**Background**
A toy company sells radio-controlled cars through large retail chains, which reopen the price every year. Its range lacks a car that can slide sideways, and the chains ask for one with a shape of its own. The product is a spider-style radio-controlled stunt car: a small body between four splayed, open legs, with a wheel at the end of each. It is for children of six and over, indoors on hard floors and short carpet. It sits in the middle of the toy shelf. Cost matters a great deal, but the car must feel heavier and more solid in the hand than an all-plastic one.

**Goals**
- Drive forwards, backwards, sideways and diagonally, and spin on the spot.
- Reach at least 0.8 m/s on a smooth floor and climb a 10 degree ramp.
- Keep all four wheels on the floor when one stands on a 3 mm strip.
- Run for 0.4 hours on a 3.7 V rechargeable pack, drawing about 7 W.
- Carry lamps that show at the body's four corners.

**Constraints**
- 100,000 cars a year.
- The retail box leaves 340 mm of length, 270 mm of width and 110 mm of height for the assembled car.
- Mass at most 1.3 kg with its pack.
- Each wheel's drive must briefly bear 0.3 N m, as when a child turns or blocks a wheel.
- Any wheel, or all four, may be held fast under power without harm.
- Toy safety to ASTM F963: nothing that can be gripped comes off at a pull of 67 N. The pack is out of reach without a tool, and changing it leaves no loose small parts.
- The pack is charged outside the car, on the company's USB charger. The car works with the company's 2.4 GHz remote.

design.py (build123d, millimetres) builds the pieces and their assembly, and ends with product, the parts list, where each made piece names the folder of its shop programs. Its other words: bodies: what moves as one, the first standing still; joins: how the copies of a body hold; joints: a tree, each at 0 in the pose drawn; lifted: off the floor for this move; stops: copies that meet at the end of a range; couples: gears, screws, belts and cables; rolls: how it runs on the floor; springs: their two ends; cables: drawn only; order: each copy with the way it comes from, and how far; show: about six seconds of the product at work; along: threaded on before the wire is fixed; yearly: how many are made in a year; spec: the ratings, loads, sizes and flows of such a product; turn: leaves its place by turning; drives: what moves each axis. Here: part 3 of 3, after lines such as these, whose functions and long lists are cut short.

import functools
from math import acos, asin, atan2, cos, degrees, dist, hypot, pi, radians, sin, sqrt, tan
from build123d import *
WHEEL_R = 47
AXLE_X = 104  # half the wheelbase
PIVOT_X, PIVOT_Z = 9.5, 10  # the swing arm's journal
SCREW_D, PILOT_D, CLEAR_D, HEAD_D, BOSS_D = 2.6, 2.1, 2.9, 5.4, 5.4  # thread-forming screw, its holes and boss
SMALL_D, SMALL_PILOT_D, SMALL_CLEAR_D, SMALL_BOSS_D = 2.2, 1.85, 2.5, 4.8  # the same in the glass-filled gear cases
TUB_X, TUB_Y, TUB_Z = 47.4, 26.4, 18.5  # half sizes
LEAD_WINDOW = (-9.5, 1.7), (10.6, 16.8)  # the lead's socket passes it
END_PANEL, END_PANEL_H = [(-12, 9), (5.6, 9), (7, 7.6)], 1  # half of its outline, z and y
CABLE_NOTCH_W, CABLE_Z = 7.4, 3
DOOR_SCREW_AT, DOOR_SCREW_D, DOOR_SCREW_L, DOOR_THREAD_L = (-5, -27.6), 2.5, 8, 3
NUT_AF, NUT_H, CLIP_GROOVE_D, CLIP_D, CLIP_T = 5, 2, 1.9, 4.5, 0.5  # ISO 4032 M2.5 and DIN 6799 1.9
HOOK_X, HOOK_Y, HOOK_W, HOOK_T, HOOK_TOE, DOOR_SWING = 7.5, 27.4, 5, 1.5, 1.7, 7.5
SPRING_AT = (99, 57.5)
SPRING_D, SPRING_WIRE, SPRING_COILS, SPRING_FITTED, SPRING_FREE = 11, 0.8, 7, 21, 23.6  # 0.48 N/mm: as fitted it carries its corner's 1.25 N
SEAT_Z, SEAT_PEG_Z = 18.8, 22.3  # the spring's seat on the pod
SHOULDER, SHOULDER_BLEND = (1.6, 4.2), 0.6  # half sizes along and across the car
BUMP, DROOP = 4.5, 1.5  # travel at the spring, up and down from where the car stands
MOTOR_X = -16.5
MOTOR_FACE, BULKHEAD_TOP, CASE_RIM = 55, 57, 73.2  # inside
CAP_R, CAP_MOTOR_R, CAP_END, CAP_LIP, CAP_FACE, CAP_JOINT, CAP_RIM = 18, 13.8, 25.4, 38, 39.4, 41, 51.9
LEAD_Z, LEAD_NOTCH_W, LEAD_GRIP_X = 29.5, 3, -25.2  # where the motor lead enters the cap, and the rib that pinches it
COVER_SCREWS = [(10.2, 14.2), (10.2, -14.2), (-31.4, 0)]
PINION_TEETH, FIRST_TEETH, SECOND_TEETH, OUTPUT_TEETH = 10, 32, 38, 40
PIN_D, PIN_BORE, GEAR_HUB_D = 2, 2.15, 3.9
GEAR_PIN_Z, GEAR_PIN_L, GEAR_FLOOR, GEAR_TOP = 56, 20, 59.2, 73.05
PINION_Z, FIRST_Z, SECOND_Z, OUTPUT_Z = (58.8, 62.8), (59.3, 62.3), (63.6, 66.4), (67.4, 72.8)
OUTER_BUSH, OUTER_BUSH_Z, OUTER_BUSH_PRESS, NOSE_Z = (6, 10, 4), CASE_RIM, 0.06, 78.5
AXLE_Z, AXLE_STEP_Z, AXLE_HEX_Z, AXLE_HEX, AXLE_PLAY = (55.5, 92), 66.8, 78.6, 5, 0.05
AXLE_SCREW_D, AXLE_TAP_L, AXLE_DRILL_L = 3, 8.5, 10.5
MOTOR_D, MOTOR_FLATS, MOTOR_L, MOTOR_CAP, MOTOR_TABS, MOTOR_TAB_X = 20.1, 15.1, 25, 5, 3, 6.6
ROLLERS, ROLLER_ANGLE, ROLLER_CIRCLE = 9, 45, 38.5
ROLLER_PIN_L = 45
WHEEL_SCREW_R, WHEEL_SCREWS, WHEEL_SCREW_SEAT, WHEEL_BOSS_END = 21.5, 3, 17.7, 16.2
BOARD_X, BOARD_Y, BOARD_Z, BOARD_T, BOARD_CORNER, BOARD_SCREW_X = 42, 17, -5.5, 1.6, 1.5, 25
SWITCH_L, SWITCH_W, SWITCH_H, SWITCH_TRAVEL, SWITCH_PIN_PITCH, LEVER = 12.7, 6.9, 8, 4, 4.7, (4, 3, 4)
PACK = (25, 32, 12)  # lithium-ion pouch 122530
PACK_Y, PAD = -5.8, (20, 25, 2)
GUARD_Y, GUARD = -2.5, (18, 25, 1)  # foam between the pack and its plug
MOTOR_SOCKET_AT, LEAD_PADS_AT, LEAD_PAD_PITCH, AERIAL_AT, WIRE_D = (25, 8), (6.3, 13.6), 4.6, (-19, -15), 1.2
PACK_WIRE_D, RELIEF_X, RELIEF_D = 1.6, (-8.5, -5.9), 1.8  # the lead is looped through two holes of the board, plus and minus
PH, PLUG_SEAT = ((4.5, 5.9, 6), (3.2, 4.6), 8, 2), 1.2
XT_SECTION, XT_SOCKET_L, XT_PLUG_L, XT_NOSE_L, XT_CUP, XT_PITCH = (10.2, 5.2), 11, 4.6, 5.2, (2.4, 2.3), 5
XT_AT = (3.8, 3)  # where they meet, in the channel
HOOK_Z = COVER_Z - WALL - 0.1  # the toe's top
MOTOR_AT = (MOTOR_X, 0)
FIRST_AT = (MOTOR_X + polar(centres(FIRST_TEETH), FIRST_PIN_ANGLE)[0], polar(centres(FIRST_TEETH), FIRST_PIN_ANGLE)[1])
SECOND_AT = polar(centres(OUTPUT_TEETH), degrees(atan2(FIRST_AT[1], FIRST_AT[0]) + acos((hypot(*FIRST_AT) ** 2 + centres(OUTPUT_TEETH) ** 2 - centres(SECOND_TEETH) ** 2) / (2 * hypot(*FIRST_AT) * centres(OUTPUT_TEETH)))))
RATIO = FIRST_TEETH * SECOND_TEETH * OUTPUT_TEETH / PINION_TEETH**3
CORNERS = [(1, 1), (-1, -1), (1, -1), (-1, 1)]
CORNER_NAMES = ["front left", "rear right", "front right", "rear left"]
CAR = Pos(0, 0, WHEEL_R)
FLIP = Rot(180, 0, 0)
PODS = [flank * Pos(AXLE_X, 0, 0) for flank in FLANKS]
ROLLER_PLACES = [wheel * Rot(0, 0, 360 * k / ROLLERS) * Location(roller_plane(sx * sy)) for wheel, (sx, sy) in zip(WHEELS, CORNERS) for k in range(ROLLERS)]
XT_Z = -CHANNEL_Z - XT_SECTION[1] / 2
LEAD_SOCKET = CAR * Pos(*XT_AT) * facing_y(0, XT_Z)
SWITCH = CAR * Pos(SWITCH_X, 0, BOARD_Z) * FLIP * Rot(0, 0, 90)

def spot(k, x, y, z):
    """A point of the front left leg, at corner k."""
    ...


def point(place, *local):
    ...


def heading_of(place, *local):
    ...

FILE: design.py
# ---------------------------------------------------------------- product
def copies(name, k, each=1):
    """The copies of a piece that belong to corner or roller k."""
    return [f"{name}-{k * each + n + 1}" for n in range(each)]


def one(name, k):
    return copies(name, k)[0]


def hand_of(name, k):
    return f"{name} {'LH' if k < 2 else 'RH'}-{k % 2 + 1}"


def rollers_of(k):
    return range(k * ROLLERS, (k + 1) * ROLLERS)


def put(what, source=None, travel=15):
    step = {"put": [what] if isinstance(what, str) else what}
    return {**step, "from": source, "travel": travel} if source else step


UP, DOWN = [0, 0, 1], [0, 0, -1]


def pod_steps(k):
    out, inward = [0, CORNERS[k][1], 0], [0, -CORNERS[k][1], 0]
    return {"group": f"pod {k + 1}", "steps": [
        put(one("Gear case", k)),
        put([one("Inner bush", k), *copies("Gear pin", k, 2)], out, 22),
        {"group": f"motor {k + 1}", "steps": [put([one("Motor", k), one("Motor shaft", k)]), put(one("Capacitor", k), inward, 5)]},
        put(f"@motor {k + 1}", inward, 28),
        put(one("Pinion", k), out, 16),
        put(one("First cluster gear", k), out, 20),
        put(one("Second cluster gear", k), out, 20),
        {"group": f"axle {k + 1}", "steps": [put(one("Axle", k)), put(one("Output gear", k), inward, 20)]},
        put(f"@axle {k + 1}", out, 24),
        {"group": f"gear cover {k + 1}", "steps": [put(one("Gear cover", k)), put(one("Outer bush", k), inward, 8)]},
        put(f"@gear cover {k + 1}", out, 24),
        put(copies("Gear cover screw", k, len(COVER_SCREWS)), out, 12),
        put(hand_of("Swing arm", k), inward, 40),
        put(one("Motor cap", k), inward, 30),  # its notch slips over the motor's lead
        put(copies("Cap screw", k, 2), inward, 25),
    ]}


def leg_steps(k):
    """The pod's journal goes into the tub, and the lower arm at once takes its blade and carries it."""
    return [
        put(hand_of("Post", k), [CORNERS[k][0], 0, 0], 8),
        pod_steps(k),
        put(f"@pod {k + 1}", [0, CORNERS[k][1], 0], 25),
        put(hand_of("Lower arm", k), DOWN, 30),
        put([one("Root screw", 4 + k), one("Lower post screw", k)], DOWN, 18),
        put(one("Plug", k), UP, 25),
    ]


def wheel_steps(k):
    out, inward = [0, CORNERS[k][1], 0], [0, -CORNERS[k][1], 0]
    steps = [put(hand_of("Inner plate", k))]
    for j in rollers_of(k):
        axis, back, ends = heading_of(ROLLER_PLACES[j], 0, 0, 1), heading_of(ROLLER_PLACES[j], 0, 0, -1), copies("Roller end", j, 2)
        steps += [{"group": f"roller {j + 1}", "steps": [put(one("Roller tread", j)), put(ends[0], axis, 9), put(ends[1], back, 9), put(one("Roller pin", j), axis, 45)]}, put(f"@roller {j + 1}", axis, 60)]
    return {"group": f"wheel {k + 1}", "steps": [*steps, put(hand_of("Outer plate", k), out, 40), put(copies("Plate screw", k, WHEEL_SCREWS), inward, 12), put(one("Wheel disc", k), out, 28)]}

def motor_lead(k, core):
    """One core of a motor's lead: from its plug, out through the end wall, past the post and into the cap."""
    (sx, sy), side, pod = CORNERS[k], 1 - 2 * core, f"pod {k + 1}"
    x, y = MOTOR_SOCKET_AT
    heading = lambda *v: [sx * v[0], sy * v[1], v[2]]
    tab_z = MOTOR_FACE - MOTOR_L - MOTOR_TABS / 2
    through = [
        ["frame", spot(k, x, y + side * PH[3] / 2, BOARD_Z + BOARD_T + PH[2]), UP],
        ["frame", spot(k, x + 8, y - 2.5 + side * 0.7, 9), heading(1, -0.3, -0.1)],
        ["frame", spot(k, TUB_X - 4, 1.7 + side * 0.7, CABLE_Z), heading(1, 0, 0)],
        ["frame", spot(k, TUB_X + END_PANEL_H, 1.7 + side * 0.7, CABLE_Z), heading(1, 0, 0)],
        ["frame", spot(k, 57, 10 + side * 0.9, CABLE_Z - 3), heading(0.35, 1, -0.3)],
        ["frame", spot(k, 61.5 - side * 0.7, 23.5, -2), heading(0.45, 1, 0)],
        [pod, point(PODS[k], MOTOR_X - CAP_MOTOR_R, -side * 0.65, LEAD_Z), heading(1, 0, 0)],
    ]
    if core:
        through += [[pod, point(PODS[k], x, 0.65, z), heading(1, 0, 0)] for x, z in ((LEAD_GRIP_X, LEAD_Z), (MOTOR_X - MOTOR_TAB_X - 0.2, LEAD_Z - 0.2))]
    else:  # round the motor's rear boss to the far tab
        way = [((LEAD_GRIP_X - MOTOR_X, -2.6, LEAD_Z), (0.6, -0.8)), ((0, -8, tab_z), (1, 0)), ((MOTOR_TAB_X + 0.3, -1, tab_z), (0, 1))]
        through += [[pod, point(PODS[k], MOTOR_X + u, v, z), heading_of(PODS[k], *toward, 0)] for (u, v, z), toward in way]
    return {"d": WIRE_D, "finish": "black rubber", "through": through}


def pack_leads(core):
    """One core of the board's lead and of the pack's own. Their slack lets the mated plug come 30 mm out of the hatch."""
    side, bend, top = 1 - 2 * core, 3 * PACK_WIRE_D + 0.1, BOARD_Z + BOARD_T
    pad_x, hole_x, y = LEAD_PADS_AT[0] + side * LEAD_PAD_PITCH / 2, RELIEF_X[core], LEAD_PADS_AT[1]
    cup_x, back, front = XT_AT[0] - side * XT_PITCH / 2, XT_AT[1] - XT_SOCKET_L - XT_CUP[1], XT_AT[1] + XT_PLUG_L + XT_CUP[1]
    run_z, loop = XT_Z - 0.6 + side * 0.85, (cup_x - hole_x) / 2
    lead = [
        ((pad_x, y, top), UP), (((pad_x + hole_x) / 2, y, top + (pad_x - hole_x) / 2), [-1, 0, 0]), ((hole_x, y, top), DOWN), ((hole_x, y, BOARD_Z), DOWN),
        ((hole_x, y - bend, run_z), [0, -1, 0]), ((hole_x, back, run_z), [0, -1, 0]), ((hole_x + loop, back - loop, run_z), [1, 0, 0]), ((cup_x, back, XT_Z), [0, 1, 0]),
    ]
    well_y, end, deep = front + bend + 0.6 + (1 + side) * 0.85, PACK_Y + PACK[1] / 2, XT_Z - 2 * bend
    own = [
        ((cup_x, front, XT_Z), [0, 1, 0]), ((cup_x, well_y, XT_Z - bend), DOWN), ((cup_x - bend, well_y, deep), [-1, 0, 0]),
        ((cup_x - 2 * bend - 1, end, deep), [0, -1, 0]),
    ]
    finish = "black plastic" if core else "red plastic"
    return [{"d": PACK_WIRE_D, "finish": finish, "through": [["frame", point(CAR, *at), toward] for at, toward in way]} for way in (lead, own)]


def made(folder, material, finish):
    return {"folder": folder, "material": material, "finish": finish}


BLACK, RED = "#26272a plastic", "#b5121f paint"
SWING_DOWN, SWING_UP = (round(degrees(travel / (SPRING_AT[0] + SHOULDER[0] - PIVOT_X)), 2) for travel in (-DROOP, BUMP))
MOTOR_NAME = "small brushed DC motor 130, 3.7 V, 13000 rpm"
MOTOR_RPM, MOTOR_RATED, MOTOR_STALL, GEAR_EFFICIENCY = 13000, 0.0007, 0.0037, 0.85
SWITCH_NAME = "slide switch SS-12D10, SPDT, 3 A, 12.7 x 6.9, 4 mm travel, lever 4"
SOCKET_SHIFT = [sum(LEAD_WINDOW[0]) / 2 - XT_AT[0], sum(LEAD_WINDOW[1]) / 2 - (XT_AT[1] - XT_SOCKET_L - XT_CUP[1] + XT_SECTION[1] / 2), 0]  # upright, to under its window
FOUR, ALL_ROLLERS = range(4), range(4 * ROLLERS)
WHEEL_JOINTS = [f"{name} wheel" for name in CORNER_NAMES]
SWING_JOINTS = [f"{name} swing" for name in CORNER_NAMES]

product = {
    "name": "Spider RC stunt car",
    "yearly": 100000,
    "pieces": {
        "Tub": made("tub", "ABS", BLACK),
        "Deck": made("deck", "ABS", BLACK),
        "Top cover": made("top_cover", "ABS", BLACK),
        "Bottom cover": made("bottom_cover", "ABS", BLACK),
        "Badge": made("badge", "ABS", BLACK),
        "Battery door": made("battery_door", "ABS", BLACK),
        "Lens": made("lens", "PC", "clear"),
        "Control board": made("control_board", "FR4", "green"),
        **{f"{name} {hand}": made(f"{name} {hand}".lower().replace(" ", "_"), material, finish) for name, material, finish in (
            ("Upper arm", "zinc", RED), ("Lower arm", "zinc", RED), ("Swing arm", "PA6-GF30", RED), ("Post", "ABS", BLACK), ("Outer plate", "ABS", BLACK), ("Inner plate", "ABS", BLACK)) for hand in ("LH", "RH")},
        "Spring": made("spring", "stainless steel 304", "stainless steel"),
        "Gear case": made("gear_case", "PA6-GF30", BLACK),
        "Gear cover": made("gear_cover", "PA6-GF30", BLACK),
        "Motor cap": made("motor_cap", "ABS", BLACK),
        "Pinion": made("pinion", "PA6", "white plastic"),
        "First cluster gear": made("first_cluster_gear", "acetal (POM)", "white plastic"),
        "Second cluster gear": made("second_cluster_gear", "PA6", "white plastic"),
        "Output gear": made("output_gear", "acetal (POM)", "white plastic"),
        "Axle": {**made("axle", "cold-heading steel C10C", "zinc steel"), "threads": [{"male": False, "d": AXLE_SCREW_D, "pitch": 0.5, "from": [0, 0, AXLE_Z[1]], "to": [0, 0, AXLE_Z[1] - AXLE_TAP_L]}]},
        "Wheel disc": made("wheel_disc", "ABS", "#b5121f plastic"),
        "Roller tread": made("roller_tread", "TPE", "#202123 plastic"),
        "Roller end": made("roller_end", "acetal (POM)", "white plastic"),
        "Roller pin": {"bought": f"plated steel model axle {PIN_D} x {ROLLER_PIN_L}, ends chamfered", "material": "steel", "finish": "steel", "grams": 1.1},
        "Gear pin": {"bought": f"ISO2338 {PIN_D}x{GEAR_PIN_L}"},
        "Inner bush": {"bought": "sintered bronze bush 3 x 6 x 4", "material": "sintered bronze SINT-A50, oil-soaked", "finish": "bronze", "grams": 0.56},
        "Outer bush": {"bought": "sintered bronze bush 6 x 10 x 4", "material": "sintered bronze SINT-A50, oil-soaked", "finish": "bronze", "grams": 1.3},
        "Motor": {"bought": MOTOR_NAME, "material": "steel", "finish": "zinc steel", "grams": 16.6},
        "Motor shaft": {"bought": MOTOR_NAME, "material": "steel", "finish": "steel", "grams": 0.27},
        "Capacitor": {"bought": "ceramic disc capacitor 100 nF 50 V", "material": "ceramic", "finish": "orange plastic", "grams": 0.15},
        "Switch": {"bought": SWITCH_NAME, "material": "zinc steel", "finish": "zinc steel", "grams": 1.54},
        "Switch lever": {"bought": SWITCH_NAME, "material": "pom", "finish": "black plastic", "grams": 0.3},
        "Battery": {"bought": "lithium-ion pouch pack 122530, 3.7 V, 840 mAh, 15 C, with protection board and thermistor", "material": "lithium cell", "finish": "blue plastic", "grams": 20},
        "Board socket": {"bought": "JST PH socket B2B-PH-K, 2 poles, 2 A", "material": "PA6", "finish": "white plastic", "grams": 0.15},
        "Plug": {"bought": "JST PH plug PHR-2, keyed, crimped on its lead", "material": "PA6", "finish": "white plastic", "grams": 0.1},
        "Lead socket": {"bought": "XT30U-M socket, 2 poles, 15 A, keyed, soldered on its lead", "material": "PA6", "finish": "yellow plastic", "grams": 0.8},
        "Pack plug": {"bought": "XT30U-F plug, 2 poles, 15 A, keyed, on the pack's lead", "material": "PA6", "finish": "yellow plastic", "grams": 0.8},
        "Foam pad": {"bought": f"self-adhesive foam pad {PAD[0]} x {PAD[1]} x {PAD[2]}", "material": "foam", "finish": "black rubber", "grams": 0.1},
        "Pack guard": {"bought": f"self-adhesive foam pad {GUARD[0]} x {GUARD[1]} x {GUARD[2]}", "material": "foam", "finish": "black rubber", "grams": 0.05},
        **{f"{name} screw": {"bought": f"TAPPING {SCREW_D}x8"} for name in ("Board", "Deck", "Top", "Bottom", "Arm")},
        "Door screw": {"bought": f"captive pan head screw M{DOOR_SCREW_D} x {DOOR_SCREW_L}, cross recess, neck {CLIP_GROOVE_D}", "material": "steel", "finish": "zinc steel", "grams": 0.5,
                       "threads": [{"male": True, "d": DOOR_SCREW_D, "pitch": 0.45, "from": [0, 0, DOOR_THREAD_L - DOOR_SCREW_L], "to": [0, 0, -DOOR_SCREW_L]}]},
        "Door clip": {"bought": f"DIN6799 {CLIP_GROOVE_D}"},
        "Door nut": {"bought": f"ISO4032 M{DOOR_SCREW_D}"},
        "Root screw": {"bought": f"TAPPING {SCREW_D}x10"},
        "Plate screw": {"bought": f"TAPPING {SCREW_D}x8", "finish": "blackened steel"},
        "Upper post screw": {"bought": f"TAPPING {SCREW_D}x16"},
        "Lower post screw": {"bought": f"TAPPING {SCREW_D}x12"},
        **{f"{name} screw": {"bought": f"TAPPING {SMALL_D}x{length}", "finish": "blackened steel"} for name, length in (("Gear cover", 8), ("Cap", 12))},
        "Axle screw": {"bought": f"ISO7045 M{AXLE_SCREW_D}x10", "finish": "blackened steel"},  # bought with a locking patch on its thread
    },
    "bodies": {
        "frame": ["Tub-1"],
        "switch lever": ["Switch lever-1"],
        **{f"pod {k + 1}": [*(one(n, k) for n in ("Gear case", "Gear cover", "Motor cap", "Motor", "Capacitor", "Inner bush", "Outer bush")), hand_of("Swing arm", k), *copies("Gear pin", k, 2), *copies("Gear cover screw", k, len(COVER_SCREWS)), *copies("Cap screw", k, 2)] for k in FOUR},
        **{f"rotor {k + 1}": [one("Motor shaft", k), one("Pinion", k)] for k in FOUR},
        **{f"first cluster {k + 1}": [one("First cluster gear", k)] for k in FOUR},
        **{f"second cluster {k + 1}": [one("Second cluster gear", k)] for k in FOUR},
        **{f"wheel {k + 1}": [*(one(n, k) for n in ("Axle", "Output gear", "Wheel disc", "Axle screw")), hand_of("Outer plate", k), hand_of("Inner plate", k), *copies("Plate screw", k, WHEEL_SCREWS), *copies("Roller pin", k, ROLLERS)] for k in FOUR},
        **{f"roller {j + 1}": [one("Roller tread", j), *copies("Roller end", j, 2)] for j in ALL_ROLLERS},
    },
    "joins": [
        ["Badge-1", "Top cover-1", "press"], ["Battery door-1", "Bottom cover-1", "snap"], ["Foam pad-1", "Battery door-1", "glue"], ["Switch-1", "Control board-1", "solder"],
        ["Pack guard-1", "Battery-1", "glue"], ["Door nut-1", "Bottom cover-1", "press"], ["Door clip-1", "Door screw-1", "snap"], *([copy, "Tub-1", "press"] for k in FOUR for copy in (one("Lens", k), hand_of("Post", k))),
        ["Pack plug-1", "Lead socket-1", "press"], *([one("Plug", k), one("Board socket", k), "press"] for k in FOUR),
        *([one(a, k), one(b, k), how] for k in FOUR for a, b, how in (
            ("Inner bush", "Gear case", "press"), ("Outer bush", "Gear cover", "press"), ("Pinion", "Motor shaft", "press"), ("Output gear", "Axle", "press"), ("Capacitor", "Motor", "solder"))),
        *([one("Board socket", k), "Control board-1", "solder"] for k in FOUR),
        *([pin, one("Gear case", k), "press"] for k in FOUR for pin in copies("Gear pin", k, 2)),
        *([end, one("Roller tread", j), "press"] for j in ALL_ROLLERS for end in copies("Roller end", j, 2)),
    ],
    "joints": [
        # A pod swings on its arm's journal, and its blades slide in the upper and the lower arm. It droops to its stop when the car is lifted.
        *({"name": SWING_JOINTS[k], "type": "hinge", "on": "frame", "moves": f"pod {k + 1}", "at": spot(k, PIVOT_X, TUB_Y - 1, PIVOT_Z), "axis": [0, -CORNERS[k][0], 0], "range": [SWING_DOWN, SWING_UP], "lifted": True} for k in FOUR),
        *({"name": WHEEL_JOINTS[k], "type": "hinge", "on": f"pod {k + 1}", "moves": f"wheel {k + 1}", "at": point(PODS[k], 0, 0, OUTER_BUSH_Z + OUTER_BUSH[2] / 2), "axis": [0, 1, 0]} for k in FOUR),
        *({"name": f"{CORNER_NAMES[k]} {body}", "type": "hinge", "on": f"pod {k + 1}", "moves": f"{body} {k + 1}", "at": point(PODS[k], *at, z), "axis": [0, 1, 0]} for k in FOUR for body, at, z in (
            ("second cluster", SECOND_AT, SECOND_Z[0]), ("first cluster", FIRST_AT, SECOND_Z[0]), ("rotor", MOTOR_AT, MOTOR_FACE))),
        *({"name": f"roller {j + 1}", "type": "hinge", "on": f"wheel {j // ROLLERS + 1}", "moves": f"roller {j + 1}", "at": point(ROLLER_PLACES[j]), "axis": heading_of(ROLLER_PLACES[j], 0, 0, 1)} for j in ALL_ROLLERS),
        {"name": "power switch", "type": "slide", "on": "frame", "moves": "switch lever", "at": point(SWITCH, 0, 0, SWITCH_H), "axis": heading_of(SWITCH, 1, 0, 0), "range": [0, SWITCH_TRAVEL]},
    ],
    "stops": [
        *({"joint": SWING_JOINTS[k], "at": SWING_DOWN, "between": [one("Gear case", k), hand_of("Lower arm", k)]} for k in FOUR),
        *({"joint": SWING_JOINTS[k], "at": SWING_UP, "between": [one("Gear case", k), hand_of("Upper arm", k)]} for k in FOUR),
    ],
    "couples": [
        {"follows": f"{CORNER_NAMES[k]} {follower}", "drive": f"{CORNER_NAMES[k]} {driver}", "ratio": -teeth / PINION_TEETH, "between": [one(a, k), one(b, k)]} for k in FOUR for follower, driver, teeth, a, b in (
            ("second cluster", "wheel", OUTPUT_TEETH, "Second cluster gear", "Output gear"),
            ("first cluster", "second cluster", SECOND_TEETH, "First cluster gear", "Second cluster gear"),
            ("rotor", "first cluster", FIRST_TEETH, "Pinion", "First cluster gear"))
    ],
    "drives": [{"joint": WHEEL_JOINTS[k], "by": [one("Motor", k), one("Motor shaft", k)], "rated": round(MOTOR_RATED * RATIO * GEAR_EFFICIENCY, 3), "peak": round(MOTOR_STALL * RATIO * GEAR_EFFICIENCY, 3), "speed": round(6 * MOTOR_RPM / RATIO)} for k in FOUR],
    "springs": [{"copy": one("Spring", k), "from": [f"pod {k + 1}", spot(k, *SPRING_AT, SEAT_Z)], "to": ["frame", spot(k, *SPRING_AT, SEAT_Z + SPRING_FITTED)]} for k in FOUR],
    "rolls": {"along": [1, 0, 0], "wheels": [[WHEEL_JOINTS[k], *copies("Roller tread", k, ROLLERS)] for k in FOUR]},
    # Rail VBAT: the 3.7 V pack, through its 15 A plug, a 22 AWG lead, a 2.6 A resettable fuse and a MOSFET (35 A); 1.8 A running, 4.7 A at the start, when the pack sags.
    # The power switch carries only this MOSFET's gate current, and cuts everything through it.
    # Rail +2V5: a regulator on VBAT, 20 mA, for the 2.4 GHz receiver with its wire aerial. The controller runs on VBAT, and brakes a motor before it reverses it.
    # Each motor (0.45 A rated, 1.9 A stalled on a stiff supply) hangs on a bridge of four MOSFETs (4 A), by a keyed 2 A plug and two 26 AWG cores.
    # Its resettable fuse holds 0.5 A and is sure to trip at 1 A; a blocked motor draws 1.4 A alone, and 1.15 A when all four are blocked.
    # The four lamps stand on the board behind the lenses and are switched by one transistor.
    "cables": [
        *(motor_lead(k, core) for k in FOUR for core in (0, 1)),
        *pack_leads(0), *pack_leads(1),
        {"d": 0.8, "finish": "white plastic", "through": [["frame", point(CAR, *AERIAL_AT, BOARD_Z + BOARD_T), UP], ["frame", point(CAR, AERIAL_AT[0], AERIAL_AT[1] + 7, 12), [0, 1, 0]], ["frame", point(CAR, AERIAL_AT[0], AERIAL_AT[1] + 18, 12), [0, 1, 0]]]},
    ],
    "order": [
        put("Tub-1"),
        {"group": "board", "steps": [put("Control board-1"), put(["Switch-1", "Switch lever-1"], DOWN, 6), put(copies("Board socket", 0, 4), UP, 6)]},
        # The socket is on the board's lead, and goes ahead of it through the window
        {"put": ["Lead socket-1"], "turn": {"at": point(LEAD_SOCKET, 0, XT_SECTION[1] / 2, -XT_SOCKET_L - XT_CUP[1]), "axis": [1, 0, 0], "angle": -90}, "path": [SOCKET_SHIFT, [0, 0, 55]]},
        put("@board", UP, 40),
        put(copies("Board screw", 0, 2), UP, 32),
        *(put(one("Lens", k), [0, CORNERS[k][1], 0], 6) for k in FOUR),
        *(step for k in FOUR for step in leg_steps(k)),
        put("Deck-1", UP, 25),
        put(copies("Deck screw", 0, 4), UP, 12),
        put(copies("Spring", 0, 4), UP, 10),
        put([hand_of("Upper arm", k) for k in FOUR], UP, 30),
        put([*copies("Root screw", 0, 4), *copies("Upper post screw", 0, 4)], UP, 22),
        put(copies("Arm screw", 0, 4), DOWN, 24),
        put("Top cover-1", UP, 45),
        put(copies("Top screw", 0, 2), UP, 14),
        put("Badge-1", UP, 8),
        {"group": "bottom cover", "steps": [put("Bottom cover-1"), put("Door nut-1", UP, 28)]},
        put("@bottom cover", DOWN, 45),
        put(copies("Bottom screw", 0, 4), DOWN, 14),
        *(step for k in FOUR for step in (wheel_steps(k), put(f"@wheel {k + 1}", [0, CORNERS[k][1], 0], 18), put(one("Axle screw", k), [0, CORNERS[k][1], 0], 38))),
        {"put": ["Pack plug-1"], "path": [[0, XT_NOSE_L + 0.5, 0], [0, 0, -18]]},
        {"group": "pack", "steps": [put("Battery-1"), put("Pack guard-1", UP, 5)]},
        put("@pack", DOWN, 14),
        {"group": "door", "steps": [put("Battery door-1"), put("Foam pad-1", UP, 8), put("Door screw-1", DOWN, 12), {"put": ["Door clip-1"], "path": [[0, 0, 0.6], [-4, 0, 0], [0, 0, 8]]}]},
        {"put": ["@door"], "turn": {"at": point(CAR * FLIP, 0, HOOK_Y, HOOK_Z), "axis": [1, 0, 0], "angle": -DOOR_SWING}, "path": [[0, HOOK_TOE, 0], [0, 0, -10]]},
    ],
    "show": [
        {"light": True, "seconds": 0.4},
        {"move": {"roll": 300}, "seconds": 1.4},
        {"move": {"roll": 0}, "seconds": 1.4},
        {"move": {name: SWING_UP for name in SWING_JOINTS}, "seconds": 0.4},
        {"move": {name: 0 for name in SWING_JOINTS}, "seconds": 0.4},
        {"move": {**{WHEEL_JOINTS[k]: 360 * CORNERS[k][0] * CORNERS[k][1] for k in FOUR}, **{f"roller {j + 1}": 720 for j in ALL_ROLLERS}}, "seconds": 1.2},
        {"move": {WHEEL_JOINTS[k]: 360 * (CORNERS[k][0] + 1) * CORNERS[k][1] for k in FOUR}, "seconds": 1.2},
    ],
    "spec": {
        "size": [2 * (AXLE_X + WHEEL_R), 238, 99],
        "grams": 1000,
        "volts": 3.7,
        "watts": 7,
        "run_hours": 0.4,
        "loads": [{"joint": WHEEL_JOINTS[0], "newton_metres": 0.3}],  # what each of the four like gearboxes must bear briefly
    },
}
